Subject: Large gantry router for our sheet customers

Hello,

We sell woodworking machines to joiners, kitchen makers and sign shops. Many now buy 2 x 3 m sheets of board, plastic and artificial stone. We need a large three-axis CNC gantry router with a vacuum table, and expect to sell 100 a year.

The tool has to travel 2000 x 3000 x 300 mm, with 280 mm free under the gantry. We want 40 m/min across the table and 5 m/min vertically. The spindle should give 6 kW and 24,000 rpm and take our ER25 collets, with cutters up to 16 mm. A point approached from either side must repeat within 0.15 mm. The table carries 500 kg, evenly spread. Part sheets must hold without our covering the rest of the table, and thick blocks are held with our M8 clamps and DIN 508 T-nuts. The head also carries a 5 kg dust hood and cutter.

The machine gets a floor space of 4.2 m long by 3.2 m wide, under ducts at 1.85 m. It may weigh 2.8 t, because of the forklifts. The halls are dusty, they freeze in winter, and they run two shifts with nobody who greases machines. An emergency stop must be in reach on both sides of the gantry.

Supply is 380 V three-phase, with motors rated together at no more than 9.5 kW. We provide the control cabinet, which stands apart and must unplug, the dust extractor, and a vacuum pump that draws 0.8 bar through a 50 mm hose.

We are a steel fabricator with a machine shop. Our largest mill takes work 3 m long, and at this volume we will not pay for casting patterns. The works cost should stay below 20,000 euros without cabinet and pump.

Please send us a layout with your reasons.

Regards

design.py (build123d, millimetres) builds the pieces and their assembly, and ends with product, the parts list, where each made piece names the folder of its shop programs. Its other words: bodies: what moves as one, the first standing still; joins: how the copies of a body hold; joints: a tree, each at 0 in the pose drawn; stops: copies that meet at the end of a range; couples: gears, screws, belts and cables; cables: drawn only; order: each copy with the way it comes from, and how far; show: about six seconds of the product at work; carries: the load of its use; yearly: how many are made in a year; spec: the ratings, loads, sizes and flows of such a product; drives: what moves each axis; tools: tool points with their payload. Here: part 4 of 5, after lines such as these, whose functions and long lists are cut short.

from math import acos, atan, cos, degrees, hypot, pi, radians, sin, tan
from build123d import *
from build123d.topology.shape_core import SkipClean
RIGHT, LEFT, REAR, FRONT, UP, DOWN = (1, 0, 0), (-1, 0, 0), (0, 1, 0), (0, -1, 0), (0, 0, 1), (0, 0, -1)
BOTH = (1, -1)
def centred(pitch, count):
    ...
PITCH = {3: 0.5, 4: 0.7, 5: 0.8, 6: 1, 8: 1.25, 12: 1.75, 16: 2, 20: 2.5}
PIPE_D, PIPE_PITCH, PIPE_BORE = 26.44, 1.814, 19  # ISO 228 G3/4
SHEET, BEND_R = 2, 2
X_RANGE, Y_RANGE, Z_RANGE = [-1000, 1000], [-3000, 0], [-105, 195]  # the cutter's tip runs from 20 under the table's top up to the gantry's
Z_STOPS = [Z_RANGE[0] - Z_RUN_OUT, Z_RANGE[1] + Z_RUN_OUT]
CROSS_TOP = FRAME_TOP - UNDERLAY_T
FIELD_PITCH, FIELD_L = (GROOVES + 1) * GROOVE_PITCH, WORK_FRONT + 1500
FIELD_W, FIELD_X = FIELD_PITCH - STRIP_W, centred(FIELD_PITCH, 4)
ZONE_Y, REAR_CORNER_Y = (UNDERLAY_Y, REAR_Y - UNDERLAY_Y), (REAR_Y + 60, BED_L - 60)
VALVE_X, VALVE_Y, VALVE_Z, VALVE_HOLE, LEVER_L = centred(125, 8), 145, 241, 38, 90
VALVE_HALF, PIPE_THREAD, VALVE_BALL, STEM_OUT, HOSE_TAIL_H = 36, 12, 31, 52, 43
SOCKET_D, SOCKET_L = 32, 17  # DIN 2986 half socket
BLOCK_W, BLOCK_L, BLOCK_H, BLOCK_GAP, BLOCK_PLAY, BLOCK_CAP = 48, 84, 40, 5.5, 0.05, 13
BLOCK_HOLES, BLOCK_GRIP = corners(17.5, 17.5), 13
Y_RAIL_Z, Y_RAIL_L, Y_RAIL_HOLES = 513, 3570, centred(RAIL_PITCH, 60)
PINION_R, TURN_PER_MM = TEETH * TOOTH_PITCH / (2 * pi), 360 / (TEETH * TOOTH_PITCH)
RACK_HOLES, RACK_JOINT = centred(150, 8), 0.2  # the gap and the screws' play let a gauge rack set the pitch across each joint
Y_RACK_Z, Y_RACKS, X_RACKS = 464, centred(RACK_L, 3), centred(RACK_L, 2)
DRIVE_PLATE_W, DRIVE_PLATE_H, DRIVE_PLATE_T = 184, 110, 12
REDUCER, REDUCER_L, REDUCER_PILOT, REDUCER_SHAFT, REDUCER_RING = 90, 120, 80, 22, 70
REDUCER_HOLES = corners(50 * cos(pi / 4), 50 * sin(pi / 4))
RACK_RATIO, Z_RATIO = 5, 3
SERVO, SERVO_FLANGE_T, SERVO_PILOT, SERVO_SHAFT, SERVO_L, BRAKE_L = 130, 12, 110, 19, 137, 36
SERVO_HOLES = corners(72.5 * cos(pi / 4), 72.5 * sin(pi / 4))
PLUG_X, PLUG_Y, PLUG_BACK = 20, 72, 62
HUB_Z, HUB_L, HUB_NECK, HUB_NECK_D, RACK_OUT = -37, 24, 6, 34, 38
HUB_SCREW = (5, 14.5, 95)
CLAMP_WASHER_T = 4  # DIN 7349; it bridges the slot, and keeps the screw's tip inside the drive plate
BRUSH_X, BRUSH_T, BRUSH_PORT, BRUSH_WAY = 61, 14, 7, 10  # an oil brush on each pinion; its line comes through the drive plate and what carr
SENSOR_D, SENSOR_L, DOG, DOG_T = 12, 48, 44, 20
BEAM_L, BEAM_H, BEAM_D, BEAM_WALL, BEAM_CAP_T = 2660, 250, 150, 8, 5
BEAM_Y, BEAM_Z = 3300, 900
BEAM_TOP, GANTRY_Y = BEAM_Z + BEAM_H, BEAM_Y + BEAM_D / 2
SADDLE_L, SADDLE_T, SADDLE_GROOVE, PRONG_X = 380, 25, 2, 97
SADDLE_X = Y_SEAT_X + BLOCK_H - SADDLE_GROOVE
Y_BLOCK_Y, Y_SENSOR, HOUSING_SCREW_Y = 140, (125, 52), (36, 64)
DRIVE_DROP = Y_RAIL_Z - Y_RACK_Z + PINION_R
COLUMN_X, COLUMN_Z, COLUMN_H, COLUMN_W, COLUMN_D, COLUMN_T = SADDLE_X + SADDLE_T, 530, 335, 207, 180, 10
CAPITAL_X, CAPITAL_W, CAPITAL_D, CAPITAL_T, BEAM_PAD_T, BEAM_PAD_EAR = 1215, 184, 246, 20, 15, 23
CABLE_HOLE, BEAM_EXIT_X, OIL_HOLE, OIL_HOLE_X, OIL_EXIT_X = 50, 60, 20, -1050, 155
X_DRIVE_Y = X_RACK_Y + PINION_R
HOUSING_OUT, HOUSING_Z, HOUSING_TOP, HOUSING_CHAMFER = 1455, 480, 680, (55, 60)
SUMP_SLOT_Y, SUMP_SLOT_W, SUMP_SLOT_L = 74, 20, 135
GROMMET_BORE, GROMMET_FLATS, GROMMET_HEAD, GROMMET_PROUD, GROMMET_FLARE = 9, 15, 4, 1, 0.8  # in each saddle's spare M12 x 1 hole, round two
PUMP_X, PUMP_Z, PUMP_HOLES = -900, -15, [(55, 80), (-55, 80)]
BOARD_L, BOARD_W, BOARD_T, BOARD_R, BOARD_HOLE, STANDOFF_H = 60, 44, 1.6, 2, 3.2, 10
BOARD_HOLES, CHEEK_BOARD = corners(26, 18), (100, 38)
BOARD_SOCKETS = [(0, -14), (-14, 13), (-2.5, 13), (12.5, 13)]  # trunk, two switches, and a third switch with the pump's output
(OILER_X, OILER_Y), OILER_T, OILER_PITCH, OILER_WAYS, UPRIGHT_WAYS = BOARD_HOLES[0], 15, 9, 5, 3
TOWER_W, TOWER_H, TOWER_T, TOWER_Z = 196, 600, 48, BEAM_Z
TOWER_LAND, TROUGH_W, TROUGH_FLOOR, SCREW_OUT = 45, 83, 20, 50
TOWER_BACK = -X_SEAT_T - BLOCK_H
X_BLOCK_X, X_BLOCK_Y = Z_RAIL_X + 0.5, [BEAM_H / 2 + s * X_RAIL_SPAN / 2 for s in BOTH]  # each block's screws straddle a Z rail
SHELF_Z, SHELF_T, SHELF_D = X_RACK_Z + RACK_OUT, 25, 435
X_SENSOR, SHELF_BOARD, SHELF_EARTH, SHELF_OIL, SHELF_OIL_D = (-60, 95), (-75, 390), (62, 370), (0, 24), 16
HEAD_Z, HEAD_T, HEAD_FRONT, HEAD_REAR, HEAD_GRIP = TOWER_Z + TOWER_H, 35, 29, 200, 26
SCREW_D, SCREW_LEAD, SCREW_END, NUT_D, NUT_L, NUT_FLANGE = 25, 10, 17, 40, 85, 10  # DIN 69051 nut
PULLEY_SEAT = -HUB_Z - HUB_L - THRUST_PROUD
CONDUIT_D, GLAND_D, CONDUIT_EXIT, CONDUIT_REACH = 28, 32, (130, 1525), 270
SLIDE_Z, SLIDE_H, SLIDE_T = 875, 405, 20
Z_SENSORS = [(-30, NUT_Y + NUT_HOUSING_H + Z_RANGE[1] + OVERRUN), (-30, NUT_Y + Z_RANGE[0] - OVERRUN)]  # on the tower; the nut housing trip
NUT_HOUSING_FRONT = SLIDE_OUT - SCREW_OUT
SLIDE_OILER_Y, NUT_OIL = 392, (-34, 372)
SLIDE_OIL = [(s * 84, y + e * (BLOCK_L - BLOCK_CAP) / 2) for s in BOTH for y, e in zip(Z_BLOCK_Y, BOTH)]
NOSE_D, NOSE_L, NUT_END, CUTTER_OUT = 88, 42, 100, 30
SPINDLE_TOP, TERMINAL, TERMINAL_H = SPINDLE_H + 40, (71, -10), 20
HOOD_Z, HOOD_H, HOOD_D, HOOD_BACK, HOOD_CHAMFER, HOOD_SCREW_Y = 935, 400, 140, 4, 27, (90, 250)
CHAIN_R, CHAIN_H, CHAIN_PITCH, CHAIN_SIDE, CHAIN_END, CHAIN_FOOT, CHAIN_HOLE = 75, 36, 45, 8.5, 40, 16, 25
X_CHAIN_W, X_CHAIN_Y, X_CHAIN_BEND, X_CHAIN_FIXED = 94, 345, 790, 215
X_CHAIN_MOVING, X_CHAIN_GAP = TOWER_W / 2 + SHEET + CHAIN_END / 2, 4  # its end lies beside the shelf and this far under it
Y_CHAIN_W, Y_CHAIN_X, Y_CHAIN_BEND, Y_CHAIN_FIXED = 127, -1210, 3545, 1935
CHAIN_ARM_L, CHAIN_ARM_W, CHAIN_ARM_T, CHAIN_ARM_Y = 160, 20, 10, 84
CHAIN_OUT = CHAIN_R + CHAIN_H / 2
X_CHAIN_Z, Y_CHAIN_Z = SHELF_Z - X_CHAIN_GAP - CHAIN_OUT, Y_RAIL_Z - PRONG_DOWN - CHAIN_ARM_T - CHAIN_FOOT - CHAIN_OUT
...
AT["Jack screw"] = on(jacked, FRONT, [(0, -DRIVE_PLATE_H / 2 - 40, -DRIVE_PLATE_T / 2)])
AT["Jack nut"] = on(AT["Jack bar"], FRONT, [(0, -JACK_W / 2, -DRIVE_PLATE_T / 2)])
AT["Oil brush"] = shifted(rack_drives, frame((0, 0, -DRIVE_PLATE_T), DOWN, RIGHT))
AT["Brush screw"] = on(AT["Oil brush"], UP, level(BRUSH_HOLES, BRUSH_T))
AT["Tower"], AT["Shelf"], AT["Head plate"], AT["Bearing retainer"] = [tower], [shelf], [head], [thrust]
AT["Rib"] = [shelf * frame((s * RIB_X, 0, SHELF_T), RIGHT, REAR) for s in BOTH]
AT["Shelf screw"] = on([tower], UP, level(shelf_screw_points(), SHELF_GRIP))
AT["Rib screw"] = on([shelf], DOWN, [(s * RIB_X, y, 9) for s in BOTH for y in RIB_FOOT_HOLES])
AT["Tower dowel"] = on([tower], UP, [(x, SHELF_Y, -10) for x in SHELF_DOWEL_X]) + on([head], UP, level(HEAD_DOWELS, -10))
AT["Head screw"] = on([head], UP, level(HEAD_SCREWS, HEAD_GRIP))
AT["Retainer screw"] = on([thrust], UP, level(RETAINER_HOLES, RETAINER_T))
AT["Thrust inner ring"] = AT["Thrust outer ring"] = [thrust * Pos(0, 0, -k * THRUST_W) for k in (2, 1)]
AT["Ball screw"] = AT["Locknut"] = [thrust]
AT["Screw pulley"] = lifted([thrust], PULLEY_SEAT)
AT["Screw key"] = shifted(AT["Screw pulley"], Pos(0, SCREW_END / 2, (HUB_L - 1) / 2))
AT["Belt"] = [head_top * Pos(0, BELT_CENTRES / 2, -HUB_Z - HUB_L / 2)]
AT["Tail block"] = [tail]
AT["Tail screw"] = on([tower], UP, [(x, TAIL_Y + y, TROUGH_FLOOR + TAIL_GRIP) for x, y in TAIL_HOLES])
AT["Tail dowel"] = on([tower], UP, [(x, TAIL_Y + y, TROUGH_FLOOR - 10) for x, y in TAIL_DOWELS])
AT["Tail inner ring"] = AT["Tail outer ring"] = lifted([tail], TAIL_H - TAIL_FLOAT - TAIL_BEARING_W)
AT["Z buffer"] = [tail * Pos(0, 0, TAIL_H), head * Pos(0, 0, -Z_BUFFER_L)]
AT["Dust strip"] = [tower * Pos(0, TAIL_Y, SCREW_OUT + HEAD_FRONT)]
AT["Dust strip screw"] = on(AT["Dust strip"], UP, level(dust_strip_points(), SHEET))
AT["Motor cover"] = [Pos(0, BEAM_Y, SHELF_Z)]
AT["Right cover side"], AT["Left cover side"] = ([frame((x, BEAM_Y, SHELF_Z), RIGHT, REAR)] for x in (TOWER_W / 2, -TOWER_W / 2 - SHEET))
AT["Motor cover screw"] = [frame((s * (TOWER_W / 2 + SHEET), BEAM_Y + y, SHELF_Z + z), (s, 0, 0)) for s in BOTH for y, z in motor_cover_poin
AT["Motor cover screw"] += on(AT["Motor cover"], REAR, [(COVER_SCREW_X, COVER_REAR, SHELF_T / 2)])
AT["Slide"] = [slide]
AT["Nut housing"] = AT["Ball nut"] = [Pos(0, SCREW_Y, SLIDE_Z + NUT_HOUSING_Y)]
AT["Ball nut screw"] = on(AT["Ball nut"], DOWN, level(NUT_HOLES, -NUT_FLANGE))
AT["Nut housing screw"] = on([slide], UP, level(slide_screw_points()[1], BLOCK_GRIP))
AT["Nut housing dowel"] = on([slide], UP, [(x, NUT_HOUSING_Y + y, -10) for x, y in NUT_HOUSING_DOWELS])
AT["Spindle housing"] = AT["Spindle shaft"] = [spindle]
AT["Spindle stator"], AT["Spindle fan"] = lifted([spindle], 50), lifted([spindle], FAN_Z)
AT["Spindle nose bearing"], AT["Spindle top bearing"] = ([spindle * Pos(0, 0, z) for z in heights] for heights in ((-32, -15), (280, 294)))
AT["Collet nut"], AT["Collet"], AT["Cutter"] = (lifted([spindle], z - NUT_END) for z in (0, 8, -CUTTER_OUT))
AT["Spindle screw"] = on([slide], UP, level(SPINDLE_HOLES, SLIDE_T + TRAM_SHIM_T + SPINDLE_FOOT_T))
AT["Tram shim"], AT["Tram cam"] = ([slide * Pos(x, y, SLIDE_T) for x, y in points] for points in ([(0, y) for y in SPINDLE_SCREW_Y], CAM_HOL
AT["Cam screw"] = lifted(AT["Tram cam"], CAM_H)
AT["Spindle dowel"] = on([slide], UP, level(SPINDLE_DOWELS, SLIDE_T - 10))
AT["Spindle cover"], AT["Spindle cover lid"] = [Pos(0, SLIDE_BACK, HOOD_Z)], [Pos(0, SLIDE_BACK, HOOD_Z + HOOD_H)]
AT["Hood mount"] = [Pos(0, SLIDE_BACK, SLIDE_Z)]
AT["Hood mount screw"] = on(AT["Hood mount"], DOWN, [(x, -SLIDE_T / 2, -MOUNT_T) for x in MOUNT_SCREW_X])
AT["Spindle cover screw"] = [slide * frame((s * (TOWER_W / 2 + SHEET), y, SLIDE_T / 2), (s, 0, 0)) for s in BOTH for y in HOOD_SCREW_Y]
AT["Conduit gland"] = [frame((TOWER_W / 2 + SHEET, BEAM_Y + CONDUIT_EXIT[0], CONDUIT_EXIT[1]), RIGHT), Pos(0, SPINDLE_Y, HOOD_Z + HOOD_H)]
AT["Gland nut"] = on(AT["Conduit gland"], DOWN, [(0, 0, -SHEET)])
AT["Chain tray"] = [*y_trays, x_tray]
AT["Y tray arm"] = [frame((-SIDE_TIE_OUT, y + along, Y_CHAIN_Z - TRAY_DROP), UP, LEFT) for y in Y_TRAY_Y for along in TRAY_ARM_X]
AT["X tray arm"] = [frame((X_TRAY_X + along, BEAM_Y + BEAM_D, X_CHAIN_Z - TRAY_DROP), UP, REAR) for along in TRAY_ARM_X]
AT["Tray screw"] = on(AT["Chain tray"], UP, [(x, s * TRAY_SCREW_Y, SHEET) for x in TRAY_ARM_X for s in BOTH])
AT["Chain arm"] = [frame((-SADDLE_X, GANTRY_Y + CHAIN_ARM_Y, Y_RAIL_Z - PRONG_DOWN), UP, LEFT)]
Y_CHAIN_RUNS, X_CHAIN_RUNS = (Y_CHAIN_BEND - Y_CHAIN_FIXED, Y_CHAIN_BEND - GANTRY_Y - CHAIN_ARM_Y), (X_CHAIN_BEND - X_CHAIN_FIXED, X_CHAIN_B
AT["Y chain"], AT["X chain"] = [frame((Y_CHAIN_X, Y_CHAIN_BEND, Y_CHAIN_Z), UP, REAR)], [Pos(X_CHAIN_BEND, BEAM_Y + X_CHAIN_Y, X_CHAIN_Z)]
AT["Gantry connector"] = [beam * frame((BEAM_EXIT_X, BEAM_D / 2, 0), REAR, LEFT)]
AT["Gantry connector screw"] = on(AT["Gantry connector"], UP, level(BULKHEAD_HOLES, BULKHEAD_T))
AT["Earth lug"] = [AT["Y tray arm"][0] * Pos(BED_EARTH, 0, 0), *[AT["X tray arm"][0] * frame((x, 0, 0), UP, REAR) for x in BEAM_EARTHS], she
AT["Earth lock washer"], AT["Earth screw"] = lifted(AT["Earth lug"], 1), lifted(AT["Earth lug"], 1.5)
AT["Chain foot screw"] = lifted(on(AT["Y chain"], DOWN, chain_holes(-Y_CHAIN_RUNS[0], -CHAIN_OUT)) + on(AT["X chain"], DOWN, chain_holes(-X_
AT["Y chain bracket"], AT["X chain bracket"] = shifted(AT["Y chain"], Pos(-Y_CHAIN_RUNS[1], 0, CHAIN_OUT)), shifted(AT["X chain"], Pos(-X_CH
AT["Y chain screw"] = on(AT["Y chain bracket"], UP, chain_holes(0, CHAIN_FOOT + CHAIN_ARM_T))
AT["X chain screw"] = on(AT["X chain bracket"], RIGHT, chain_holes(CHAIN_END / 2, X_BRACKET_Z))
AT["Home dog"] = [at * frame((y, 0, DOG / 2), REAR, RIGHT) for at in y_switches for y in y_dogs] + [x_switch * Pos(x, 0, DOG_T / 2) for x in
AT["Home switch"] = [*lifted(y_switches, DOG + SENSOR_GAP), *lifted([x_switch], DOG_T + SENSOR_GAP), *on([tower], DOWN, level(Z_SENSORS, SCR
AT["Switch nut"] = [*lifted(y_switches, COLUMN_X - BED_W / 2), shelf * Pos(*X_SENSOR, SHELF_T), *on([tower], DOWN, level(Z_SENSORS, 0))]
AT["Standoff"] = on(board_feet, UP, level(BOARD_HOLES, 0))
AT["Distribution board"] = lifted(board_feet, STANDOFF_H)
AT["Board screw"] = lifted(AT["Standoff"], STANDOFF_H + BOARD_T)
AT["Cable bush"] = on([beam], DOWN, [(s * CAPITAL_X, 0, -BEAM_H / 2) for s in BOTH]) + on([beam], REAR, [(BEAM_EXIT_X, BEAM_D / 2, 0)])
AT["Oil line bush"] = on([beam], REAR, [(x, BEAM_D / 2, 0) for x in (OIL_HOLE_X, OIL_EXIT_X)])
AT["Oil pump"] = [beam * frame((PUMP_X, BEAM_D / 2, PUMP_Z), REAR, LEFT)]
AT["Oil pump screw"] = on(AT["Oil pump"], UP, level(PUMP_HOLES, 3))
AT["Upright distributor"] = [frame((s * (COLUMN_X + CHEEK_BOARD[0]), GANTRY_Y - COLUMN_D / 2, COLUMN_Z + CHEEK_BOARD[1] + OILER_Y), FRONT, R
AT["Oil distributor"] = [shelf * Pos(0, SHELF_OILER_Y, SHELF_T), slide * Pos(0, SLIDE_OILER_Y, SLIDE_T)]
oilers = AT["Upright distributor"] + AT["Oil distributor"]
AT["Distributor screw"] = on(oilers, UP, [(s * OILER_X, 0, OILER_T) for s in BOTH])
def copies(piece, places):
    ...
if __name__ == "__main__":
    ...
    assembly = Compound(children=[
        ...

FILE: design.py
        *copies(make_dowel(8, 30), AT["Beam dowel"]),  # Beam dowel
        *copies(make_button_screw(5, 8), AT["Hand hole screw"]),  # Hand hole screw
        *copies(make_cap_screw(8, 20), AT["X stop screw"]),  # X stop screw
        *copies(make_button_screw(5, 10), AT["Housing screw"]),  # Housing screw
        *copies(make_sunk_screw(6, 20), AT["Reducer screw"]),  # Reducer screw
        *copies(make_cap_screw(5, 16), AT["Hub screw"]),  # Hub screw
        *copies(make_cap_screw(8, 25), AT["Servo screw"]),  # Servo screw
        *copies(make_washer(8.4, 21, CLAMP_WASHER_T), AT["Clamp washer"]),  # Clamp washer
        *copies(make_cap_screw(8, 40), AT["Clamp screw"]),  # Clamp screw
        *copies(make_cap_screw(8, 50), AT["Z clamp screw"]),  # Z clamp screw
        *copies(make_sunk_screw(6, 20), AT["End screw"]),  # End screw
        *copies(make_cap_screw(8, 35), AT["Jack bar screw"]),  # Jack bar screw
        *copies(make_cap_screw(8, 45), AT["Z jack bar screw"]),  # Z jack bar screw
        *copies(make_hexagon_bolt(6, 40, 10, 4), AT["Jack screw"]),  # Jack screw
        *copies(make_nut(6, 10, 5.2), AT["Jack nut"]),  # Jack nut
        *copies(make_cap_screw(8, 25), AT["Shelf screw"]),  # Shelf screw
        *copies(make_cap_screw(8, 30), AT["Rib screw"]),  # Rib screw
        *copies(make_dowel(6, 20), AT["Tower dowel"]),  # Tower dowel
        *copies(make_cap_screw(8, 40), AT["Head screw"]),  # Head screw
        *copies(make_sunk_screw(5, 20), AT["Retainer screw"]),  # Retainer screw
        *copies(make_cap_screw(6, 50), AT["Tail screw"]),  # Tail screw
        *copies(make_dowel(6, 20), AT["Tail dowel"]),  # Tail dowel
        *copies(make_button_screw(4, 8), AT["Dust strip screw"]),  # Dust strip screw
        *copies(make_button_screw(5, 10), AT["Motor cover screw"]),  # Motor cover screw
        *copies(make_cap_screw(6, 20), AT["Ball nut screw"]),  # Ball nut screw
        *copies(make_cap_screw(6, 25), AT["Nut housing screw"]),  # Nut housing screw
        *copies(make_cap_screw(6, 25), AT["Hood mount screw"]),  # Hood mount screw
        *copies(make_dowel(6, 20), AT["Nut housing dowel"]),  # Nut housing dowel
        *copies(make_cap_screw(8, 30), AT["Spindle screw"]),  # Spindle screw
        *copies(make_dowel(8, 20), AT["Spindle dowel"]),  # Spindle dowel
        *copies(make_cap_screw(6, 30), AT["Cam screw"]),  # Cam screw
        *copies(make_cap_screw(6, 16), AT["Earth screw"]),  # Earth screw
        *copies(make_washer(6.4, 12, 0.5), AT["Earth lock washer"]),  # Earth lock washer
        *copies(make_button_screw(5, 10), AT["Spindle cover screw"]),  # Spindle cover screw
        *copies(make_button_screw(5, 12), AT["Tray screw"]),  # Tray screw
        *copies(make_button_screw(6, 8), AT["Chain foot screw"]),  # Chain foot screw
        *copies(make_button_screw(6, 20), AT["Y chain screw"]),  # Y chain screw
        *copies(make_cap_screw(6, 55), AT["X chain screw"]),  # X chain screw
        *copies(make_nut(12, 18, 6), AT["Switch nut"]),  # Switch nut
        *copies(make_button_screw(3, 6), AT["Board screw"]),  # Board screw
        *copies(make_cap_screw(6, 12), AT["Oil pump screw"]),  # Oil pump screw
        *copies(make_cap_screw(3, 20), AT["Distributor screw"]),  # Distributor screw
        *copies(make_cap_screw(4, 25), AT["Brush screw"]),  # Brush screw
        *copies(make_cap_screw(6, 16), AT["Connector screw"]),  # Connector screw
        *copies(make_cap_screw(6, 12), AT["Gantry connector screw"]),  # Gantry connector screw
    ])

#
# The cabinet stands apart, at the operator's place, with the main switch, a breaker for each rail and a stop button of its own; its cables plug into the bed connector.
# 380 V 3-phase, behind a 16 A breaker and the cabinet's contactor: four servo amplifiers, 3.8 A rated and 10 A peak, one for each motor (Y right, Y left, X, Z),
#     each on a screened 4 x 1.5 power cable. The Z cable has two more cores, for the brake. A fault in any amplifier stops all.
#     An amplifier that is cut, or whose limit switch trips, shorts its motor through its dynamic brake.
# 5 V, 0.2 A, from each amplifier: that motor's encoder, on a screened cable of three pairs to the amplifier's encoder input.
# 380 V 3-phase, 17 A and 25 A for a minute, from a 7.5 kW inverter behind a 25 A breaker: the spindle, 12 A rated and 18 A peak, through the 40 A contacts of both connectors,
#     on a screened 4 x 2.5 cable with a pair for its thermal switch, which stops the inverter. Its fan is on its shaft.
# 24 V, 5 A, from the cabinet's supply:
#     the Z brake, 0.4 A, through the Z amplifier's brake relay and a contact of the safety relay in series: it is lifted only while the motor holds torque;
#     board 1, on the left upright, fused 1.5 A, by a 7-core cable: both Y switches and the oil float switch to controller inputs, and the oil pump, 0.8 A, from a controller output;
#     board 2, on the carriage, fused 1.5 A, by a 7-core cable: the X switch and both Z switches to controller inputs;
#     both stop buttons, in series on two channels by a 4-core cable, to the safety relay, which cuts the amplifiers and the inverter and lets the brake fall.
# The X and Y switches are home switch at one end and limit switch at both; Z has its home switch at the top and a limit switch at the bottom.
# Each power cable has an earth core, from the connector's earth terminal to its motor's frame; the spindle's earths the slide too.
# Wires of 6 mm2 go from that terminal to earth screws on the bed and the gantry, and from the gantry on to the carriage.
# The cables are tied to the combs at both ends of each chain. Those of the X chain are lengths of their own, which plug into the gantry connector.
# The pump feeds four metering distributors: each guide block, each pinion and the ball nut has a way of its own.


def cable(kind, *legs):
    """Each leg is a body and the corners of the way on it. A corner is rounded to three diameters, or to its fourth number."""
    d, finish = kind
    way = [(body, Vector(p[:3]), p[3] if len(p) > 3 else 3 * d) for body, points in legs for p in points]
    heads = [(b[1] - a[1]).normalized() for a, b in zip(way, way[1:])]
    through = []
    for (body, p, r), before, after in zip(way, [heads[0], *heads], [*heads, heads[-1]]):
        reach = r * tan(radians(before.get_angle(after)) / 2)
        for spot, head in ((p - before * reach, before), (p + after * reach, after)):
            if not through or (spot - Vector(through[-1][1])).length > 1:
                through.append([body, [round(c, 1) for c in spot], [round(c, 3) + 0.0 for c in head]])
    return {"d": d, "finish": finish, "through": through}


def spots(place, *points):
    return [(*(place * Pos(p[:3])).position, *p[3:]) for p in points]


BUNDLE = {"y right encoder": (12, -12), "y right power": (0, -12), "x encoder": (12, 0), "spindle": (0, 0), "z power": (-12, 0), "board 2": (12, 12), "z encoder": (0, 12), "x power": (-12, 12),
          "switch": (-12, -12), "oil": (0, -20), "pump": (0, 20), "earth": (20, 0), "stop": (-20, 0)}  # places in the beam's holes
BEAM_MIDDLE, SLOT_Y, UNDER_CHEEK = BEAM_Z + BEAM_H / 2, GANTRY_Y - SUMP_SLOT_Y, COLUMN_Z - 8
NOTCH_X, PLUG_H = 22, 9
PAST_SERVO = Y_RAIL_Z - DRIVE_DROP + SERVO / 2  # from this height the cables lean away from the left upright's front cheek

def through_chain(place, runs, lane):
    return spots(place, (-runs[0], lane, -CHAIN_R), (CHAIN_R, lane, -CHAIN_R, CHAIN_R), (CHAIN_R, lane, CHAIN_R, CHAIN_R))


def entry(name, length):
    """The straight way out of the bed connector."""
    y, z, _ = ENTRIES[name]
    return spots(AT["Bed connector"][0], (TERMINAL_STRIP, y, z), (CONNECTOR_L / 2 + length, y, z))


def lug(k, length):
    """The straight way into an earth lug."""
    return spots(AT["Earth lug"][k], (LUG_L + length, 0, LUG_Z), (LUG_L, 0, LUG_Z))


def to_gantry(name):
    """From the bed connector through the Y chain, to the corner under the left housing's slot."""
    x = Y_CHAIN_X + Y_LANE[name]
    start = [*entry(name, 60), (x, Y_TRAY_Y[0] - TRAY_L / 2 - 30, Y_CHAIN_Z - CHAIN_R)]
    return [("bed", start + through_chain(AT["Y chain"][0], Y_CHAIN_RUNS, -Y_LANE[name])), ("gantry", [(x, GANTRY_Y + CHAIN_ARM_Y, Y_CHAIN_Z + CHAIN_R), (x, SLOT_Y, Y_CHAIN_Z + CHAIN_R)])]


def beam_corner(name, side):
    """Up the middle of an upright, to the corner inside the beam."""
    a, b = BUNDLE[name]
    return [(side * (CAPITAL_X - a), GANTRY_Y + b, z) for z in (BEAM_Z - 100, BEAM_MIDDLE - a)]


def to_beam(name):
    return [*to_gantry(name), ("gantry", [(Y_CHAIN_X + Y_LANE[name], SLOT_Y, PAST_SERVO), *beam_corner(name, -1)])]


def along_x_chain(name):
    """From the tray's end through the X chain, to the corner under the shelf's notch."""
    y = BEAM_Y + X_CHAIN_Y + X_LANE[name]
    return [("gantry", [(X_TRAY_X - TRAY_L / 2, y, X_CHAIN_Z - CHAIN_R), *through_chain(AT["X chain"][0], X_CHAIN_RUNS, X_LANE[name])]),
            ("carriage", [(X_CHAIN_MOVING, y, X_CHAIN_Z + CHAIN_R), (NOTCH_X, y, X_CHAIN_Z + CHAIN_R)])]


def at_connector(name, k):
    """Where a cable ends on the gantry connector: k is 0 on the beam's side, 1 on the chain's."""
    a, b = BUNDLE[name]
    return BEAM_EXIT_X - b, BEAM_Y + BEAM_D + BULKHEAD_INSERT[k], BEAM_MIDDLE - a


def to_connector(name):
    x, y, z = at_connector(name, 0)
    return cable(TRUNK[name], *to_beam(name), ("gantry", [(x, GANTRY_Y + BUNDLE[name][1], z), (x, y, z)]))


def to_carriage(name, height):
    """From the gantry connector, up through the shelf's notch to this height."""
    (x, y, z), lane = at_connector(name, 1), BEAM_Y + X_CHAIN_Y + X_LANE[name]
    return [("gantry", [(x, y, z), (x, lane, z)]), *along_x_chain(name), ("carriage", [(NOTCH_X, lane, height)])]


def plug(k, kind, before):
    """The straight way into a plug of motor k."""
    x, z = PLUG_X if kind == "power" else -PLUG_X, SERVO_L + BRAKE_L * (k == 3) - PLUG_BACK
    return spots(motors[k], (x, PLUG_Y, z - before), (x, PLUG_Y, z))


def motor_cables(kind):
    right, left, across, lift = (f"{name} {kind}" for name in ("y right", "y left", "x", "z"))
    right_plug, left_plug = plug(0, kind, 125), plug(1, kind, 100)
    left_x, lift_plug = Y_CHAIN_X + Y_LANE[left], plug(3, kind, 90 if kind == "power" else 75)
    lift_y, lift_z = BEAM_Y + X_CHAIN_Y + X_LANE[lift], lift_plug[0][2]
    return [
        cable(TRUNK[right], *to_beam(right), ("gantry", [*beam_corner(right, 1)[::-1], (*right_plug[0][:2], COLUMN_Z + 100), *right_plug])),
        cable(TRUNK[left], *to_gantry(left), ("gantry", [(left_x, SLOT_Y, left_plug[1][2]), (left_x, *left_plug[1][1:]), left_plug[1]])),
        cable(TRUNK[across], *to_carriage(across, SHELF_Z + 50), ("carriage", plug(2, kind, 40))),
        cable(TRUNK[lift], *to_carriage(lift, SHELF_Z + 50), ("carriage", [(PLUG_Y, lift_y, lift_z - 50), (PLUG_Y, lift_y, lift_z), *lift_plug])),
    ]


def socket(k, n, before=30):
    """The straight way into socket n of board k."""
    return spots(AT["Distribution board"][k], (*BOARD_SOCKETS[n], PLUG_H + before), (*BOARD_SOCKETS[n], PLUG_H))


def under_cheek(n, x, y):
    """From a corner at x, y inside the left upright, under its rear cheek, to socket n of board 1."""
    way = socket(0, n, 50)
    return [(x, y, UNDER_CHEEK), (x, way[0][1], UNDER_CHEEK), *way]


def tail_of(k, length):
    return spots(AT["Home switch"][k], (0, 0, SENSOR_L), (0, 0, SENSOR_L + length))


def conduit_way(shift=0):
    """The loop from the motor cover's gland to the spindle cover's."""
    y, z = BEAM_Y + CONDUIT_EXIT[0], CONDUIT_EXIT[1] + shift
    return [("carriage", [(TOWER_W / 2 - 8, y, z), (CONDUIT_REACH, y, z, 90), (CONDUIT_REACH, SPINDLE_Y + 130, z - 50, 90)]),
            ("slide", [(-shift, SPINDLE_Y, z - 60, 90), (-shift, SPINDLE_Y, HOOD_Z + HOOD_H - 10)])]


def to_spindle(shift, height):
    """From a corner inside the motor cover through the conduit, down to a height inside the spindle cover."""
    y, z = BEAM_Y + CONDUIT_EXIT[0], CONDUIT_EXIT[1] + shift
    return [("carriage", [(NOTCH_X + shift, y + 85, z), (NOTCH_X + shift, y, z)]), *conduit_way(shift), ("slide", [(-shift, SPINDLE_Y, height)])]


def stop_leads():
    """From the Y chain to the left stop button, and from there through the beam to the right one."""
    def below(k, x, z):
        return spots(AT["Stop contact block"][k], (x, 0, z - HOUSING_TOP + SHEET), (x, 0, -48))

    def from_upright(k):
        x, y, way = BOTH[k] * (CAPITAL_X + 20), GANTRY_Y + 62, below(k, 10 * BOTH[k], UNDER_CHEEK)
        return [*beam_corner("stop", BOTH[k])[::-1], (x, y, COLUMN_Z + 80), (x, y, UNDER_CHEEK), (x, way[0][1] - 25, UNDER_CHEEK), *way]

    lane, left = Y_CHAIN_X + Y_LANE["stop"], below(1, 10, COLUMN_Z - 36)
    return [cable(LEAD, *to_gantry("stop"), ("gantry", [(lane, SLOT_Y, left[0][2]), (lane, *left[0][1:]), *left])), cable(LEAD, ("gantry", [*from_upright(1)[::-1], *from_upright(0)]))]


def earth_wires():
    """To the bed, to the gantry, and on to the carriage."""
    start, bed, arrives, leaves, carriage = entry("bed earth", 20), lug(0, 25), lug(1, 60), lug(2, 200), lug(3, SHELF_EARTH[0] - LUG_L - NOTCH_X)
    x, z, y = OIL_EXIT_X + 4, BEAM_MIDDLE - BUNDLE["earth"][0], BEAM_Y + X_CHAIN_Y + X_LANE["earth"]
    return [
        cable(EARTH, ("bed", [*start, (bed[0][0], bed[0][1] - 200, bed[0][2]), *bed])),
        cable(EARTH, *to_beam("earth"), ("gantry", [(BEAM_EXIT_X, GANTRY_Y, z), (x, GANTRY_Y, BEAM_MIDDLE), (x, arrives[0][1], BEAM_MIDDLE), *arrives])),
        cable(EARTH, ("gantry", [*leaves[::-1], (leaves[0][0], y, X_CHAIN_Z - CHAIN_R)]), *along_x_chain("earth"), ("carriage", carriage)),
    ]


def hose(n):
    """From valve n over the ties to its zone: the outer valve of each pair serves the front field."""
    x, run = VALVE_X[n], VALVE_Z + VALVE_HALF + HOSE_TAIL_H + 3 * HOSE[0]
    zone_x, rear = FIELD_X[n // 2], (n % 2 == 1) == (x < 0)
    zone_y = ZONE_Y[rear]
    bend = [(x, FIELD_L * 0.7, run), (zone_x, zone_y - 300, run)] if rear else [(x, VALVE_Y + 160, run), (zone_x, zone_y - 160, run)]
    return cable(HOSE, ("bed", [(x, VALVE_Y, VALVE_Z + VALVE_HALF + HOSE_TAIL_H), (x, VALVE_Y, run), *bend, (zone_x, zone_y, run), (zone_x, zone_y, CROSS_TOP - HOSE_TAIL_H)]))


def out_of_pump(n, y, z):
    """From the pump's head through the beam's small hole, to a corner at y inside."""
    x, out = OIL_HOLE_X + (4 if n % 2 else -4), GANTRY_Y + BEAM_D / 2 + 30 + 8 * n
    return [(PUMP_X - 62, out, BEAM_MIDDLE + PUMP_Z + 40), (PUMP_X - 100, out, BEAM_MIDDLE + PUMP_Z + 40), (PUMP_X - 120, out, z), (x, out, z), (x, y, z)]


def inlet(k, before):
    return spots(oilers[k], (0, 8 + before, OILER_T / 2), (0, 8, OILER_T / 2))


def outlet(k, n, length):
    x = centred(OILER_PITCH, UPRIGHT_WAYS if k < 2 else OILER_WAYS)[n]
    return spots(oilers[k], (x, -16, OILER_T / 2), (x, -16 - length, OILER_T / 2))


def to_brush(k, before):
    """The straight way to the oil brush of drive k, from this far outside the plate that carries it."""
    return spots(drives[k], (BRUSH_X, 0, SADDLE_T + before), (BRUSH_X, 0, -DRIVE_PLATE_T))


def upright_oil_lines(k):
    """The feed of an upright's distributor, and its lines through the saddle's grommet, one above the other, to the two blocks, and under the column to the pinion."""
    side, (a, b) = BOTH[k], BUNDLE["oil"]
    x, y, top = side * (COLUMN_X + CHEEK_BOARD[0] + 50), GANTRY_Y - COLUMN_D / 2 - 40, inlet(k, 26)
    feed = [*out_of_pump(k, GANTRY_Y + b, BEAM_MIDDLE - a + 4), *[(*p[:2], p[2] + 4) for p in beam_corner("oil", side)[::-1]], (x, GANTRY_Y + b - 20, COLUMN_Z + 60), (x, GANTRY_Y + b - 20, UNDER_CHEEK),
            (x, y, UNDER_CHEEK), (x, y, top[0][2]), *top]
    lines = []
    for n, e in enumerate(BOTH):
        start, hole_y, hole_z, gap = outlet(k, 1 - side * (1 - n), 14 + 8 * n), GANTRY_Y - Y_SENSOR[0], Y_RAIL_Z + Y_SENSOR[1] + 2.1 * e, side * (SADDLE_X - 8)
        way = [*start, (start[1][0] - side * 30, hole_y, start[1][2]), (side * (COLUMN_X + 25), hole_y, hole_z), (gap, hole_y, hole_z), (gap, GANTRY_Y + e * 30, hole_z),
               (gap, GANTRY_Y + e * 30, Y_RAIL_Z), (gap, GANTRY_Y + e * (Y_BLOCK_Y - BLOCK_L / 2), Y_RAIL_Z)]
        lines.append(cable(OIL_LINE, ("gantry", way)))
    start, brush = outlet(k, 1 + side, 62), to_brush(k, 45)
    x, z = brush[0][0], start[1][2]
    return [cable(OIL_LINE, ("gantry", feed)), *lines, cable(OIL_LINE, ("gantry", [*start, (x, start[1][1], z), (x, brush[0][1], z), *brush]))]


def x_block_oil_line(n):
    """Down through the shelf to a block's outer end cap, which stands clear of the tower. The lower blocks' lines pass between the upper blocks."""
    start, upper, s = outlet(2, n, 20), n in (1, 4), 1 if n > 2 else -1
    x, y = s * (4.5 if upper else 2.2), SHELF_OIL[1] - (0 if upper else 4.5)
    port, top = s * (X_BLOCK_X + (BLOCK_L - BLOCK_CAP) / 2), TOWER_Z - SHELF_Z + X_BLOCK_Y[0 if upper else 1] + BLOCK_W / 2 - 1
    way = [(x, y, -14), (port, y, -14), (port, y, top)] if upper else [(x, y, -10), (x, 9, -38), (x, 9, top + 40), (port, 9, top + 40), (port, 9, top)]
    return cable(OIL_LINE, ("carriage", [*start, *spots(shelf, (x, y, SHELF_T + OILER_T / 2), *way)]))


def carriage_oil_lines():
    """The feed of the carriage's distributor, the line that goes on from it to the slide's, and the line to the X pinion."""
    lane, y, z = BEAM_Y + X_CHAIN_Y + X_LANE["oil"], GANTRY_Y + BUNDLE["pump"][1], BEAM_MIDDLE - 4
    x, feed, high = OIL_EXIT_X - 4, inlet(2, 30), SHELF_Z + SHELF_T + 22
    onward, start, brush = spots(oilers[2], (32, 0, OILER_T / 2), (58, 0, OILER_T / 2)), outlet(2, 0, 14), to_brush(2, 14)
    return [
        cable(OIL_LINE, ("gantry", [*out_of_pump(3, y, z), (x, y, z), (x, lane, z)]), *along_x_chain("oil"), ("carriage", [(NOTCH_X, lane, high), (52, lane - 40, high), (52, feed[0][1], feed[0][2]), *feed])),
        cable(OIL_LINE, ("carriage", [*onward, (onward[1][0], lane - 40, high + 10), (NOTCH_X, lane, high + 30), (NOTCH_X, lane, HEAD_Z - 80)]), *to_spindle(-9, HOOD_Z + HOOD_H - 25), ("slide", inlet(3, 14))),
        cable(OIL_LINE, ("carriage", [*start, (-43, *start[1][1:]), (-43, feed[0][1], start[1][2]), (brush[0][0], brush[0][1] - 60, brush[0][2]), *brush])),
    ]


def z_block_oil_line(n):
    """Round the spindle's foot and through the slide, to a block's end cap."""
    (x, y), drop, out = SLIDE_OIL[{0: 3, 1: 2, 3: 0, 4: 1}[n]], 14 if n in (0, 4) else 24, SLIDE_T + 16
    way = spots(slide, (x, SLIDE_OILER_Y - 16 - drop, out), (x, y, out), (x, y, -1))
    return cable(OIL_LINE, ("slide", [*outlet(3, n, drop), *way]))


right_tail, left_tail, across_tail, lift_tail, limit_tail = tail_of(0, 30), tail_of(1, 25), tail_of(2, 14), tail_of(3, 12), tail_of(4, 14)
board_lane, pump_y = Y_CHAIN_X + Y_LANE["board 1"], GANTRY_Y + BUNDLE["pump"][1]
limit_way = spots(shelf, (-2, 40, limit_tail[1][2] - SHELF_Z), (-8, 9, limit_tail[1][2] - SHELF_Z), (-8, 9, -40), (0, SHELF_OIL[1] + 4.5, -12), (0, SHELF_OIL[1] + 4.5, 52), (-46, 60, 52),
                  (-46, 150, 52), (-53, 200, 52), (-53, 330, 52))
terminal = spots(spindle, (*TERMINAL, SPINDLE_TOP + TERMINAL_H + 22), (*TERMINAL, SPINDLE_TOP + TERMINAL_H))
CABLES = [
    *[to_connector(name) for name in X_LANE if name not in ("oil", "earth")],
    *motor_cables("power"), *motor_cables("encoder"),
    cable(SPINDLE_CABLE, *to_carriage("spindle", HEAD_Z - 100), *to_spindle(0, HOOD_Z + HOOD_H - 35), ("slide", terminal)),
    cable(SIGNAL, *to_gantry("board 1"), ("gantry", [(board_lane, SLOT_Y, COLUMN_Z - 28), (board_lane, socket(0, 0, 70)[0][1], COLUMN_Z - 28), *socket(0, 0, 70)])),
    cable(SIGNAL, *to_carriage("board 2", socket(1, 0, 50)[0][2]), ("carriage", socket(1, 0, 50))),
    cable(LEAD, ("gantry", [*left_tail, (left_tail[1][0], socket(0, 1, 50)[0][1], left_tail[1][2]), *socket(0, 1, 50)])),
    cable(LEAD, ("gantry", [*right_tail, (*right_tail[1][:2], UNDER_CHEEK), (right_tail[1][0], GANTRY_Y + 50, UNDER_CHEEK), (right_tail[1][0], GANTRY_Y + 50, COLUMN_Z + 80),
                            *beam_corner("switch", 1), *beam_corner("switch", -1)[::-1], (-CAPITAL_X - 55, GANTRY_Y + 50, COLUMN_Z + 80), *under_cheek(2, -CAPITAL_X - 55, GANTRY_Y + 50)])),
    cable(LEAD, ("gantry", [*out_of_pump(2, pump_y, BEAM_MIDDLE - 4), (-CAPITAL_X, pump_y, BEAM_MIDDLE - 4), beam_corner("pump", -1)[0], (-CAPITAL_X - 65, GANTRY_Y + 50, COLUMN_Z + 80),
                            *under_cheek(3, -CAPITAL_X - 65, GANTRY_Y + 50)])),
    cable(LEAD, ("carriage", [*across_tail, (across_tail[1][0], BEAM_Y + X_DRIVE_Y, across_tail[1][2]), *socket(1, 1)])),
    cable(LEAD, ("carriage", [*lift_tail, (-PLUG_Y, *lift_tail[1][1:]), (-PLUG_Y, socket(1, 2)[0][1], lift_tail[1][2]), *socket(1, 2, 80)])),
    cable(LEAD, ("carriage", [*limit_tail, *limit_way, *socket(1, 3)])),
    *stop_leads(),
    *earth_wires(),
    cable(CONDUIT, *conduit_way()),
    *[hose(n) for n in range(len(VALVE_X))],
    *upright_oil_lines(0), *upright_oil_lines(1),
    *carriage_oil_lines(),
    *[x_block_oil_line(n) for n in (1, 2, 3, 4)], *[z_block_oil_line(n) for n in (0, 1, 3, 4)],
    cable(OIL_LINE, ("slide", [*outlet(3, 2, 30), *spots(slide, (0, SLIDE_OILER_Y - 46, SLIDE_T + 35), (*NUT_OIL, SLIDE_T + 35), (*NUT_OIL, -NUT_HOUSING_FRONT),
                                                         (-NUT_D / 2, NUT_OIL[1], -NUT_HOUSING_FRONT))])),
]

# ================================================================ Product

STEEL, SHEET_STEEL, FREE_CUTTING, SHAFT_STEEL = "mild steel S235", "steel DC01", "free-cutting steel 11SMnPb30", "steel C45"

ALLOY, PROFILE, PHENOLIC, PVC, FR4 = "aluminium 6061-T6", "aluminium 6063-T6", "phenolic laminate", "PVC", "FR4"
WHITE, TEAL, BEAM_TEAL, GREY, DARK = "#e6e6e6 paint", "#0c9590 paint", "#0d7a78 paint", "#8a878e paint", "#45434a paint"
TABLE_GREY, BRIGHT, ZINC, MASK, BLACK = "#7b7886 plastic", "aluminium", "zinc steel", "green plastic", "black plastic"
REDUCER_5, REDUCER_3 = "planetary reducer, size 90, 5:1, backlash 5 arcmin", "planetary reducer, size 90, 3:1"
SERVO_MOTOR = "AC servo motor 130 flange, 380 V 850 W, 5.4 N m at 1500 rpm, with 17-bit encoder"
BRAKE_MOTOR = SERVO_MOTOR + " and 24 V 10 W spring brake"
SPINDLE = "air-cooled spindle motor ER25, 380 V 6000 W, 24000 rpm, with shaft fan and thermal switch"
BALL_SCREW = "ball screw 25 x 10 with flanged nut, ends machined"
PATCH = " with thread lock patch DIN 267-28"  # on the screws that clamp only 2 mm of sheet
VALVE, STOP_BUTTON = "ball valve G3/4, male and female", "latching emergency stop button 22 mm, 2 NC, 24 V 3 A, with plug-in terminals"


def made(material, finish, *pieces):
    return {p: {"folder": p.lower().replace(" ", "_").replace("-", "_"), "material": material, "finish": finish} for p in pieces}


def standard(name, *pieces):
    return {p: {"bought": name} for p in pieces}


def bought(name, grams, finish="steel", material="steel", threads=()):
    return {"bought": name, "grams": grams, "finish": finish, "material": material, **({"threads": list(threads)} if threads else {})}


def thread(d, points, way, length, male=False, pitch=None):
    """Threads that start at these points and run along way."""
    return [{"male": male, "d": d, "pitch": pitch or PITCH[d], "from": list(p), "to": list(Vector(p) + Vector(way) * length)} for p in points]


def reducer(kind, name, carrier, sun):
    ports = thread(6, level(REDUCER_HOLES, 0), UP, 10) + thread(8, level(SERVO_HOLES, REDUCER_L), DOWN, 18)
    return {kind + "reducer housing": bought(name, 2100, BRIGHT, threads=ports), kind + "reducer carrier": bought(name, carrier, threads=thread(6, [(0, 0, HUB_Z + 1)], UP, 16)),
            kind + "reducer sun": bought(name, sun, threads=thread(5, [(-0.5, *HUB_SCREW[1:])], LEFT, 12)), kind + "reducer bearing": bought(name, 120)}


def servo(kind, name):
    parts = {"housing": (1300, "black paint", "aluminium"), "stator": (2300, "copper"), "rotor": (1600,), "front bearing": (130,), "rear bearing": (105,), "encoder": (90, BLACK)}
    return {f"{kind}servo {part}": bought(name, *facts) for part, facts in parts.items()}


def chain(piece, name, grams, runs, bracket_threads=()):
    return {piece: bought(name, grams, BLACK, "PA6", thread(6, chain_holes(-runs[0], -CHAIN_OUT), UP, 8)), piece + " bracket": bought(name, 55, BLACK, "PA6", bracket_threads)}


PIECES = {
    **made(STEEL, WHITE, "Right side beam", "Left side beam", "Face plate", "End beam", "Cross member", "Leg", "Leg cap", "Leg cheek", "Foot plate", "Front tie",
           "Cross tie", "Side tie", "Panel bar", "Connector pad", "Edge ledge", "Y tray arm", "Box cheek", "Manifold", "Spigot", "Saddle", "Column cheek", "Outer web", "Inner web", "Capital",
           "Chain arm", "Beam pad"),
    **made(FREE_CUTTING, ZINC, "Levelling pad", "End washer"),
    **made(SHEET_STEEL, TEAL, "Side panel", "Valve box"),
    **made(STEEL, DARK, "Y rail seat", "Strip bearer", "Home dog"),
    **made(SHAFT_STEEL, ZINC, "Stop pin"),
    **made(SHEET_STEEL, WHITE, "Chain tray", "Housing shell", "Left housing shell", "Housing end", "Housing floor", "Sump end"),
    **made(PHENOLIC, TABLE_GREY, "Inner field", "Right field", "Left field", "Rear plate", "Long filler", "End filler"),
    **made(PVC, TABLE_GREY, "Underlay", "Outer underlay", "Rear underlay"),
    **made(PROFILE, BRIGHT, "T-slot strip", "Edge profile"),
    **made(ALLOY, BRIGHT, "Drive plate", "Shelf", "Rib", "Head plate", "Tail block", "Slide", "Nut housing", "Hood mount"),
    **made(STEEL, ZINC, "Jack bar", "X stop", "Bearing retainer"),
    **made(STEEL, BEAM_TEAL, "Beam", "Beam cap", "X rail seat", "X rack seat", "X tray arm"),
    **made(ALLOY, GREY, "Tower"),
    **made(SHEET_STEEL, GREY, "Dust strip", "Motor cover", "Left cover side", "Right cover side"),
    **made(SHEET_STEEL, BEAM_TEAL, "Spindle cover", "Spindle cover lid", "Hand hole cover"),
    **made(SHEET_STEEL, ZINC, "Tram shim"),
    **made(FR4, MASK, "Distribution board"),
    "Y bedding": bought("filled epoxy casting resin for machine seats", 1580, DARK, "resin"),
    "Y rail": bought("profile rail size 25, 3570 long", 11460), "X rail": bought("profile rail size 25, 2640 long", 8470), "Z rail": bought("profile rail size 25, 595 long", 1910),
    "Guide block": bought("linear guide block size 25, recirculating balls, with end wipers", 510, threads=thread(6, level(BLOCK_HOLES, BLOCK_H), DOWN, 9)),
    "Rack": bought("helical rack, module 2, 24 x 24 x 1200, hardened", 4870), "Pinion": bought("helical pinion, module 2, 20 teeth, bore 22, hardened", 215, "blackened steel"),
    "Drive key": bought("parallel key DIN 6885 B 6x6x28", 8), "Screw key": bought("parallel key DIN 6885 A 5x5x18", 3),
    **reducer("Rack ", REDUCER_5, 800, 360), **reducer("Z ", REDUCER_3, 670, 490), **servo("Rack ", SERVO_MOTOR), **servo("Z ", BRAKE_MOTOR), "Z servo brake": bought(BRAKE_MOTOR, 1700),
    "Ball screw": bought(BALL_SCREW, 1980, threads=thread(20, [(0, 0, 0)], UP, PULLEY_SEAT, True, 1) + thread(6, [(0, 0, PULLEY_SEAT + HUB_L - 1)], DOWN, 16)),
    "Ball nut": bought(BALL_SCREW, 560),
    "Thrust inner ring": bought("angular contact ball bearing 7204 20x47x14, sealed", 35), "Thrust outer ring": bought("angular contact ball bearing 7204 20x47x14, sealed", 75),
    **standard("BEARING 6002", "Tail inner ring", "Tail outer ring"),
    "Locknut": bought("self-locking shaft nut M20x1", 42, "blackened steel", threads=thread(20, [(0, 0, 0)], UP, 12, pitch=1)),
    "Drive pulley": bought("timing pulley HTD 5M, 30 teeth, bore 22", 95, BRIGHT, "aluminium"), "Screw pulley": bought("timing pulley HTD 5M, 30 teeth, bore 17", 95, BRIGHT, "aluminium"),
    "Belt": bought("timing belt HTD 425-5M-20", 30, "black rubber", "rubber"),
    "Spindle housing": bought(SPINDLE, 4500, BRIGHT, "aluminium"), "Spindle stator": bought(SPINDLE, 5600, "copper"),
    "Spindle shaft": bought(SPINDLE, 4200, threads=thread(32, [(0, 0, 8 - NUT_END)], UP, 18, True, 1.5)),
    "Spindle nose bearing": bought(SPINDLE, 190), "Spindle top bearing": bought(SPINDLE, 70), "Spindle fan": bought(SPINDLE, 60, BRIGHT, "aluminium"),
    "Tram cam": bought("eccentric adjusting bush 16 x 18 for M6, throw 1 mm", 19, "blackened steel"),
    "Collet": bought("collet ER25, 6 mm", 70), "Collet nut": bought("collet nut ER25, M32x1.5", 100, "blackened steel", threads=thread(32, [(0, 0, 20)], DOWN, 14, pitch=1.5)),
    "Cutter": bought("router bit 6 x 60, two flutes, high-speed steel", 11),
    "X buffer": bought("polyurethane buffer 50 x 45, stud M8", 110, "#b9b53a plastic", "polyurethane", thread(8, [(0, 0, 0)], DOWN, 10, True)),
    "Y buffer": bought("polyurethane buffer 50 x 40 on a steel plate, stud M8, 150 J", 100, "#b9b53a plastic", "polyurethane", thread(8, [(0, 0, 0)], DOWN, 10, True)),
    "Z buffer": bought("polyurethane buffer ring 38 x 27 x 40", 26, "#b9b53a plastic", "polyurethane"),
    "Valve body": bought(VALVE, 230, "nickel", "brass", thread(PIPE_D, [(0, 0, -VALVE_HALF)], DOWN, PIPE_THREAD, True, PIPE_PITCH) + thread(PIPE_D, [(0, 0, VALVE_HALF)], DOWN, PIPE_THREAD, False, PIPE_PITCH)),
    "Valve ball": bought(VALVE, 90, "brass", "brass", thread(8, [(0, -STEM_OUT - 3, 0)], FRONT, 11, True)),
    "Valve lever": bought("ball valve lever with plastic grip", 40, "#2f55d4 plastic"),
    "Hose tail": bought("hose tail G3/4 x 25", 85, "brass", "brass", thread(PIPE_D, [(0, 0, 0)], DOWN, PIPE_THREAD - 2, True, PIPE_PITCH)),
    "Valve socket": bought("weld-on half socket G3/4, 32 x 17", 40, WHITE, threads=thread(PIPE_D, [(0, 0, SOCKET_L)], DOWN, SOCKET_L, False, PIPE_PITCH)),
    "Hose end": bought("suction hose 25 x 32", 13, HOSE[1], "rubber"), "Hose clip": bought("worm-drive hose clip 25 to 40, 9 wide", 17, ZINC),
    "Channel seal": bought("foam sealing cord 5 mm, EPDM, joined to a ring", 25, "black rubber", "foam"), "Table washer": bought("bonded sealing washer 6.4 x 18 x 1.6", 3, ZINC),
    "Port plug": bought("rubber plug with knob for a 24 mm vacuum port", 4, "black rubber", "rubber"),
    "Vacuum filter": bought("in-line vacuum filter 1 1/2 inch with paper element, cuff and clip", 2200, "black paint"),
    **chain("Y chain", "cable chain 25 x 110, R75, with end brackets and tie combs", 3400, Y_CHAIN_RUNS, thread(6, chain_holes(0, CHAIN_FOOT), DOWN, 14)),
    **chain("X chain", "cable chain 25 x 77, R75, with end brackets and tie combs", 2200, X_CHAIN_RUNS), "Edge trim": bought("self-adhesive edge trim for 2 mm sheet", 10, BLACK, "PVC"),
    "Edge strip": bought("clip-on edge protector for 10 mm plate, with steel core, 150 long", 20, BLACK, "PVC"),
    "Saddle grommet": bought("screw-in grommet M12x1, bore 9, 26 long", 2, BLACK, "PA6", thread(SENSOR_D, [(0, 0, 0)], DOWN, SADDLE_T + GROMMET_PROUD, True, 1)),
    "Cable bush": bought("snap-in cable grommet for a 50 mm hole", 4, BLACK, "PA6"), "Oil line bush": bought("snap-in cable grommet for a 20 mm hole", 1.6, BLACK, "PA6"),
    "Bed connector": bought("heavy-duty inlet socket for the cabinet's cables, 380 V 40 A and 16 A, and 24 V, in a surface housing with earth terminal and entry frame", 1200, "grey paint", "aluminium"),
    "Gantry connector": bought("heavy-duty bulkhead socket with latched plug and cable clamp, 380 V 40 A and 16 A, and 24 V, with earth terminal", 700, "grey paint", "aluminium"),
    "Earth lug": bought("ring terminal M6 for 6 mm2 earth wire", 3, "nickel", "copper"),
    "Stop button": bought("head of a " + STOP_BUTTON, 35, "red plastic", "plastic", thread(22, [(0, 0, 0)], DOWN, 14, True, 1)),
    "Stop contact block": bought("contacts of a " + STOP_BUTTON, 45, BLACK, "plastic", thread(22, [(0, 0, 0)], DOWN, 14, pitch=1)),
    "Home switch": bought("inductive proximity switch M12x1, flush, range 4 mm, 24 V 0.3 W, PNP", 40, "nickel", "brass", thread(12, [(0, 0, 0)], UP, SENSOR_L - 3, True, 1)),
    "Standoff": bought("hexagon spacer M3x10, male and female", 2, "brass", "brass", thread(3, [(0, 0, 0)], DOWN, 6, True) + thread(3, [(0, 0, STANDOFF_H)], DOWN, 7)),
    "Conduit gland": bought("conduit gland M32x1.5", 20, BLACK, "PA6", thread(32, [(0, 0, 0)], DOWN, 10, True, 1.5)),
    "Gland nut": bought("gland locknut M32x1.5", 5, BLACK, "PA6", thread(32, [(0, 0, 0)], UP, 6, pitch=1.5)),
    "Oil pump": bought("automatic oil pump 1 l, 24 V 20 W, with float switch", 1900, "#d9cf9a plastic", "plastic"),
    "Oil distributor": bought("metering oil distributor, 5 ways", 140, "brass", "brass"), "Upright distributor": bought("metering oil distributor, 3 ways", 130, "brass", "brass"),
    "Oil brush": bought("oil brush for gear teeth, in a holder", 25, BRIGHT, "aluminium"), "Clamp washer": bought("thick washer DIN 7349, 8.4 x 21 x 4", 9, ZINC),
    **standard("DIN137 M6", "Earth lock washer"),
    **standard("ISO7040 M8", "Lever nut"),
    **standard("ISO10642 M5x20", "Retainer screw"),
    **standard("ISO10642 M6x16", "Edge screw", "Strip screw"),
    **standard("ISO10642 M6x20", "Reducer screw", "End screw"),
    **standard("ISO2338 6x20", "Tower dowel", "Tail dowel", "Nut housing dowel"),
    **standard("ISO2338 8x20", "Spindle dowel"),
    **standard("ISO2338 8x30", "Beam dowel"),
    **standard("ISO4017 M20x50", "Levelling screw"),
    **standard("ISO4017 M6x40", "Jack screw"),
    **standard("ISO4032 M6", "Jack nut"),
    **standard("ISO4035 M12x1", "Switch nut"),
    **standard("ISO4035 M20", "Levelling nut"),
    **standard("ISO4762 M12x35", "Beam bolt"),
    **standard("ISO4762 M16x70", "Stop pin screw"),
    **standard("ISO4762 M3x20", "Distributor screw"),
    **standard("ISO4762 M4x25", "Brush screw"),
    **standard("ISO4762 M5x16", "Hub screw"),
    **standard("ISO4762 M6x12", "Oil pump screw", "Gantry connector screw"),
    **standard("ISO4762 M6x16", "Earth screw", "Connector screw"),
    **standard("ISO4762 M6x20", "Border screw", "Y block screw", "X block screw", "Z block screw", "Ball nut screw"),
    **standard("ISO4762 M6x25", "X rail screw", "Z rail screw", "Nut housing screw", "Hood mount screw"),
    **standard("ISO4762 M6x30", "Y rail screw", "Rack screw", "Cam screw"),
    **standard("ISO4762 M6x40", "Table screw"),
    **standard("ISO4762 M6x50", "Tail screw"),
    **standard("ISO4762 M6x55", "X chain screw"),
    **standard("ISO4762 M8x20", "X stop screw"),
    **standard("ISO4762 M8x25", "Servo screw", "Shelf screw"),
    **standard("ISO4762 M8x30", "Rib screw", "Spindle screw"),
    **standard("ISO4762 M8x35", "Jack bar screw"),
    **standard("ISO4762 M8x40", "Clamp screw", "Head screw"),
    **standard("ISO4762 M8x45", "Z jack bar screw"),
    **standard("ISO4762 M8x50", "Z clamp screw"),
    **standard("ISO7089 M12", "Beam washer"),
    **standard("ISO7380 M3x6", "Board screw"),
    **standard("ISO7380 M4x8" + PATCH, "Dust strip screw"),
    **standard("ISO7380 M5x8" + PATCH, "Hand hole screw"),
    **standard("ISO7380 M5x10" + PATCH, "Box screw", "Housing screw", "Motor cover screw", "Spindle cover screw"),
    **standard("ISO7380 M5x12" + PATCH, "Panel screw", "Tray screw"),
    **standard("ISO7380 M6x20", "Y chain screw"),
    **standard("ISO7380 M6x8", "Chain foot screw"),
}
PIECES["Saddle"]["threads"] = thread(SENSOR_D, [(s * Y_SENSOR[0], Y_SENSOR[1], 0) for s in BOTH], UP, SADDLE_T, pitch=1)
PIECES["Shelf"]["threads"] = thread(SENSOR_D, [(*X_SENSOR, 0)], UP, SHELF_T, pitch=1)
PIECES["Tower"]["threads"] = thread(SENSOR_D, level(Z_SENSORS, 0), UP, TROUGH_FLOOR, pitch=1)


def each(*pieces):
    return [f"{p}-{k + 1}" for p in pieces for k in range(len(AT[p]))]


def share(piece, k, parts):
    """The copies in the k-th of so many equal parts of a piece's list."""
    count = len(AT[piece]) // parts
    return each(piece)[k * count:(k + 1) * count]


def some(piece, *numbers):
    return [f"{piece}-{n}" for n in numbers]


def place_of(copy):
    piece, _, number = copy.rpartition("-")
    return AT[piece][int(number) - 1]


def way_of(place, way=UP):
    return [round(c, 6) + 0.0 for c in (place * Pos(way)).position - place.position]


DRIVE_NAMES = ["y right", "y left", "x", "z"]
REDUCER_FIXED = ("reducer housing", "reducer bearing")
SERVO_FIXED = ("servo housing", "servo stator", "servo front bearing", "servo rear bearing", "servo encoder")


def unit(k, *pieces):
    """These pieces of drive k's reducer or motor."""
    return each(*["Z " + p for p in pieces]) if k == 3 else [c for p in pieces for c in share("Rack " + p, k, 3)]


def drive_fixed(k):
    own = [c for p in ("Drive plate", "Reducer screw", "Servo screw", "Clamp washer", "Jack bar", "Jack screw", "Jack nut") for c in share(p, k, 4)]
    held = each("Z clamp screw", "Z jack bar screw", "Z servo brake") if k == 3 else [c for p in ("Clamp screw", "Jack bar screw", "Oil brush", "Brush screw") for c in share(p, k, 3)]
    return own + held + unit(k, *REDUCER_FIXED, *SERVO_FIXED)


def wheel(k):
    return "Drive pulley-1" if k == 3 else f"Pinion-{k + 1}"


EARTH_STUD = ("Earth lug", "Earth lock washer", "Earth screw")


def earth_studs(*numbers):
    return [copy for piece in EARTH_STUD for copy in some(piece, *numbers)]


Y_RACK_COUNT = 2 * len(Y_RACKS)
SPINDLE_FIXED = each("Spindle housing", "Spindle stator", "Spindle nose bearing", "Spindle top bearing")
BODIES = {
    "bed": ["Right side beam-1"],
    "gantry": each("Saddle", "Column cheek", "Outer web", "Inner web", "Capital", "Chain arm", "Beam", "Beam pad", "Beam cap", "Beam washer", "Beam bolt", "Beam dowel", "X rail seat", "X rack seat",
                   "X tray arm", "X stop", "X stop screw", "X buffer", "Y buffer", "Housing shell", "Left housing shell", "Housing end", "Housing floor", "Sump end", "Housing screw", "Edge trim", "X rail", "X rail screw",
                   "Y block screw", "Y chain bracket", "Y chain screw", "X chain", "Cable bush", "Oil line bush", "Oil pump", "Oil pump screw", "Upright distributor", "Hand hole cover", "Hand hole screw",
                   "Gantry connector", "Gantry connector screw", "Stop button", "Stop contact block", "Edge strip", "Saddle grommet")
    + share("Guide block", 0, 3) + each("Rack")[Y_RACK_COUNT:] + each("Rack screw")[Y_RACK_COUNT * len(RACK_HOLES):] + some("Home switch", 1, 2) + some("Switch nut", 1, 2)
    + drive_fixed(0) + drive_fixed(1) + share("Home dog", 2, 3) + ["Chain tray-3", "Distribution board-1"] + share("Tray screw", 2, 3) + some("Chain foot screw", 3, 4) + earth_studs(2, 3)
    + [c for p in ("Standoff", "Board screw", "Distributor screw") for c in share(p, 0, 2)],
    "carriage": each("Tower", "Shelf", "Rib", "Head plate", "Bearing retainer", "Tail block", "Dust strip", "Motor cover", "Left cover side", "Right cover side", "Z rail", "Z rail screw",
                     "X block screw", "Shelf screw", "Rib screw", "Tower dowel", "Head screw", "Retainer screw", "Tail screw", "Tail dowel", "Dust strip screw", "Motor cover screw", "Thrust outer ring",
                     "Tail outer ring", "Z buffer", "Belt", "X chain bracket", "X chain screw")
    + share("Guide block", 1, 3) + drive_fixed(2) + drive_fixed(3) + ["Distribution board-2", "Conduit gland-1", "Gland nut-1", "Oil distributor-1"] + share("Distributor screw", 2, 4) + earth_studs(4)
    + some("Home switch", 3, 4, 5) + some("Switch nut", 3, 4, 5) + share("Standoff", 1, 2) + share("Board screw", 1, 2),
    "slide": each("Slide", "Nut housing", "Ball nut", "Ball nut screw", "Nut housing screw", "Nut housing dowel", "Z block screw", "Spindle screw", "Spindle dowel", "Tram shim", "Tram cam", "Cam screw",
                  "Spindle cover", "Spindle cover lid", "Spindle cover screw", "Hood mount", "Hood mount screw")
    + SPINDLE_FIXED + share("Guide block", 2, 3) + ["Conduit gland-2", "Gland nut-2", "Oil distributor-2"] + share("Distributor screw", 3, 4),
    "spindle": each("Spindle shaft", "Spindle fan", "Collet", "Collet nut", "Cutter"),
    "z screw": each("Ball screw", "Thrust inner ring", "Tail inner ring", "Locknut", "Screw pulley", "Screw key") + ["End washer-5", "End screw-5"],
    **{f"{name} output": unit(k, "reducer carrier") + [wheel(k), f"Drive key-{k + 1}", f"End washer-{k + 1}", f"End screw-{k + 1}"] for k, name in enumerate(DRIVE_NAMES)},
    **{f"{name} rotor": unit(k, "servo rotor", "reducer sun") + share("Hub screw", k, 4) for k, name in enumerate(DRIVE_NAMES)},
    **{f"valve {n}": [f"Valve ball-{n}", f"Valve lever-{n}", f"Lever nut-{n}"] for n in range(1, len(VALVE_X) + 1)},
}


def joint(name, kind, base, moves, place, way=UP, **more):
    return {"name": name, "type": kind, "on": base, "moves": moves, "at": list(place.position), "axis": way_of(place, way), **more}


JOINTS = [
    joint("y", "slide", "bed", "gantry", Pos(0, GANTRY_Y, Y_RAIL_Z), REAR, range=Y_RANGE),
    joint("x", "slide", "gantry", "carriage", Pos(0, BEAM_Y + TOWER_BACK, BEAM_Z + BEAM_H / 2), RIGHT, range=X_RANGE),
    joint("z", "slide", "carriage", "slide", AT["Ball nut"][0], range=Z_STOPS),  # from buffer to buffer; the controller keeps to Z_RANGE
    joint("spindle", "hinge", "slide", "spindle", spindle, DOWN),
    joint("z screw", "hinge", "carriage", "z screw", thrust, DOWN),
    *[joint(f"{name} {part}", "hinge", "gantry" if k < 2 else "carriage", f"{name} {part}", drives[k]) for k, name in enumerate(DRIVE_NAMES) for part in ("output", "rotor")],
    *[joint(f"valve {n}", "hinge", "bed", f"valve {n}", at, FRONT, range=[0, 90], holds_by=[f"Valve body-{n}", f"Valve ball-{n}"]) for n, at in enumerate(AT["Valve body"], 1)],
]
COUPLES = [
    {"follows": "y right output", "drive": "y", "ratio": TURN_PER_MM, "between": ["Pinion-1", "Rack-3"]},
    {"follows": "y left output", "drive": "y", "ratio": -TURN_PER_MM, "between": ["Pinion-2", "Rack-4"]},
    {"follows": "x output", "drive": "x", "ratio": -TURN_PER_MM, "between": ["Pinion-3", "Rack-7"]},
    {"follows": "z screw", "drive": "z", "ratio": 360 / SCREW_LEAD, "between": ["Ball screw-1", "Ball nut-1"], "unit": True},
    {"follows": "z output", "drive": "z screw", "between": ["Drive pulley-1", "Screw pulley-1"], "belt": "Belt-1"},
    *[{"follows": f"{name} rotor", "drive": f"{name} output", "ratio": Z_RATIO if k == 3 else RACK_RATIO, "between": unit(k, "reducer sun", "reducer carrier"), "unit": True}
      for k, name in enumerate(DRIVE_NAMES)],
]


def joined(how, firsts, seconds):
    """Joins two lists in step; a shorter one is spread evenly over the longer."""
    count = max(len(firsts), len(seconds))
    return [[firsts[k * len(firsts) // count], seconds[k * len(seconds) // count], how] for k in range(count)]


def welds(firsts, seconds):
    """MIG fillet welds, airtight all round on the manifold; the sheet covers are TIG welded at their corners and dressed."""
    return joined("weld", *[each(side) if isinstance(side, str) else side for side in (firsts, seconds)])


SIDE_BEAMS = each("Right side beam", "Left side beam")
TIES = each("Front tie", "Cross tie")
HOUSING_SHELLS = each("Housing shell", "Left housing shell")
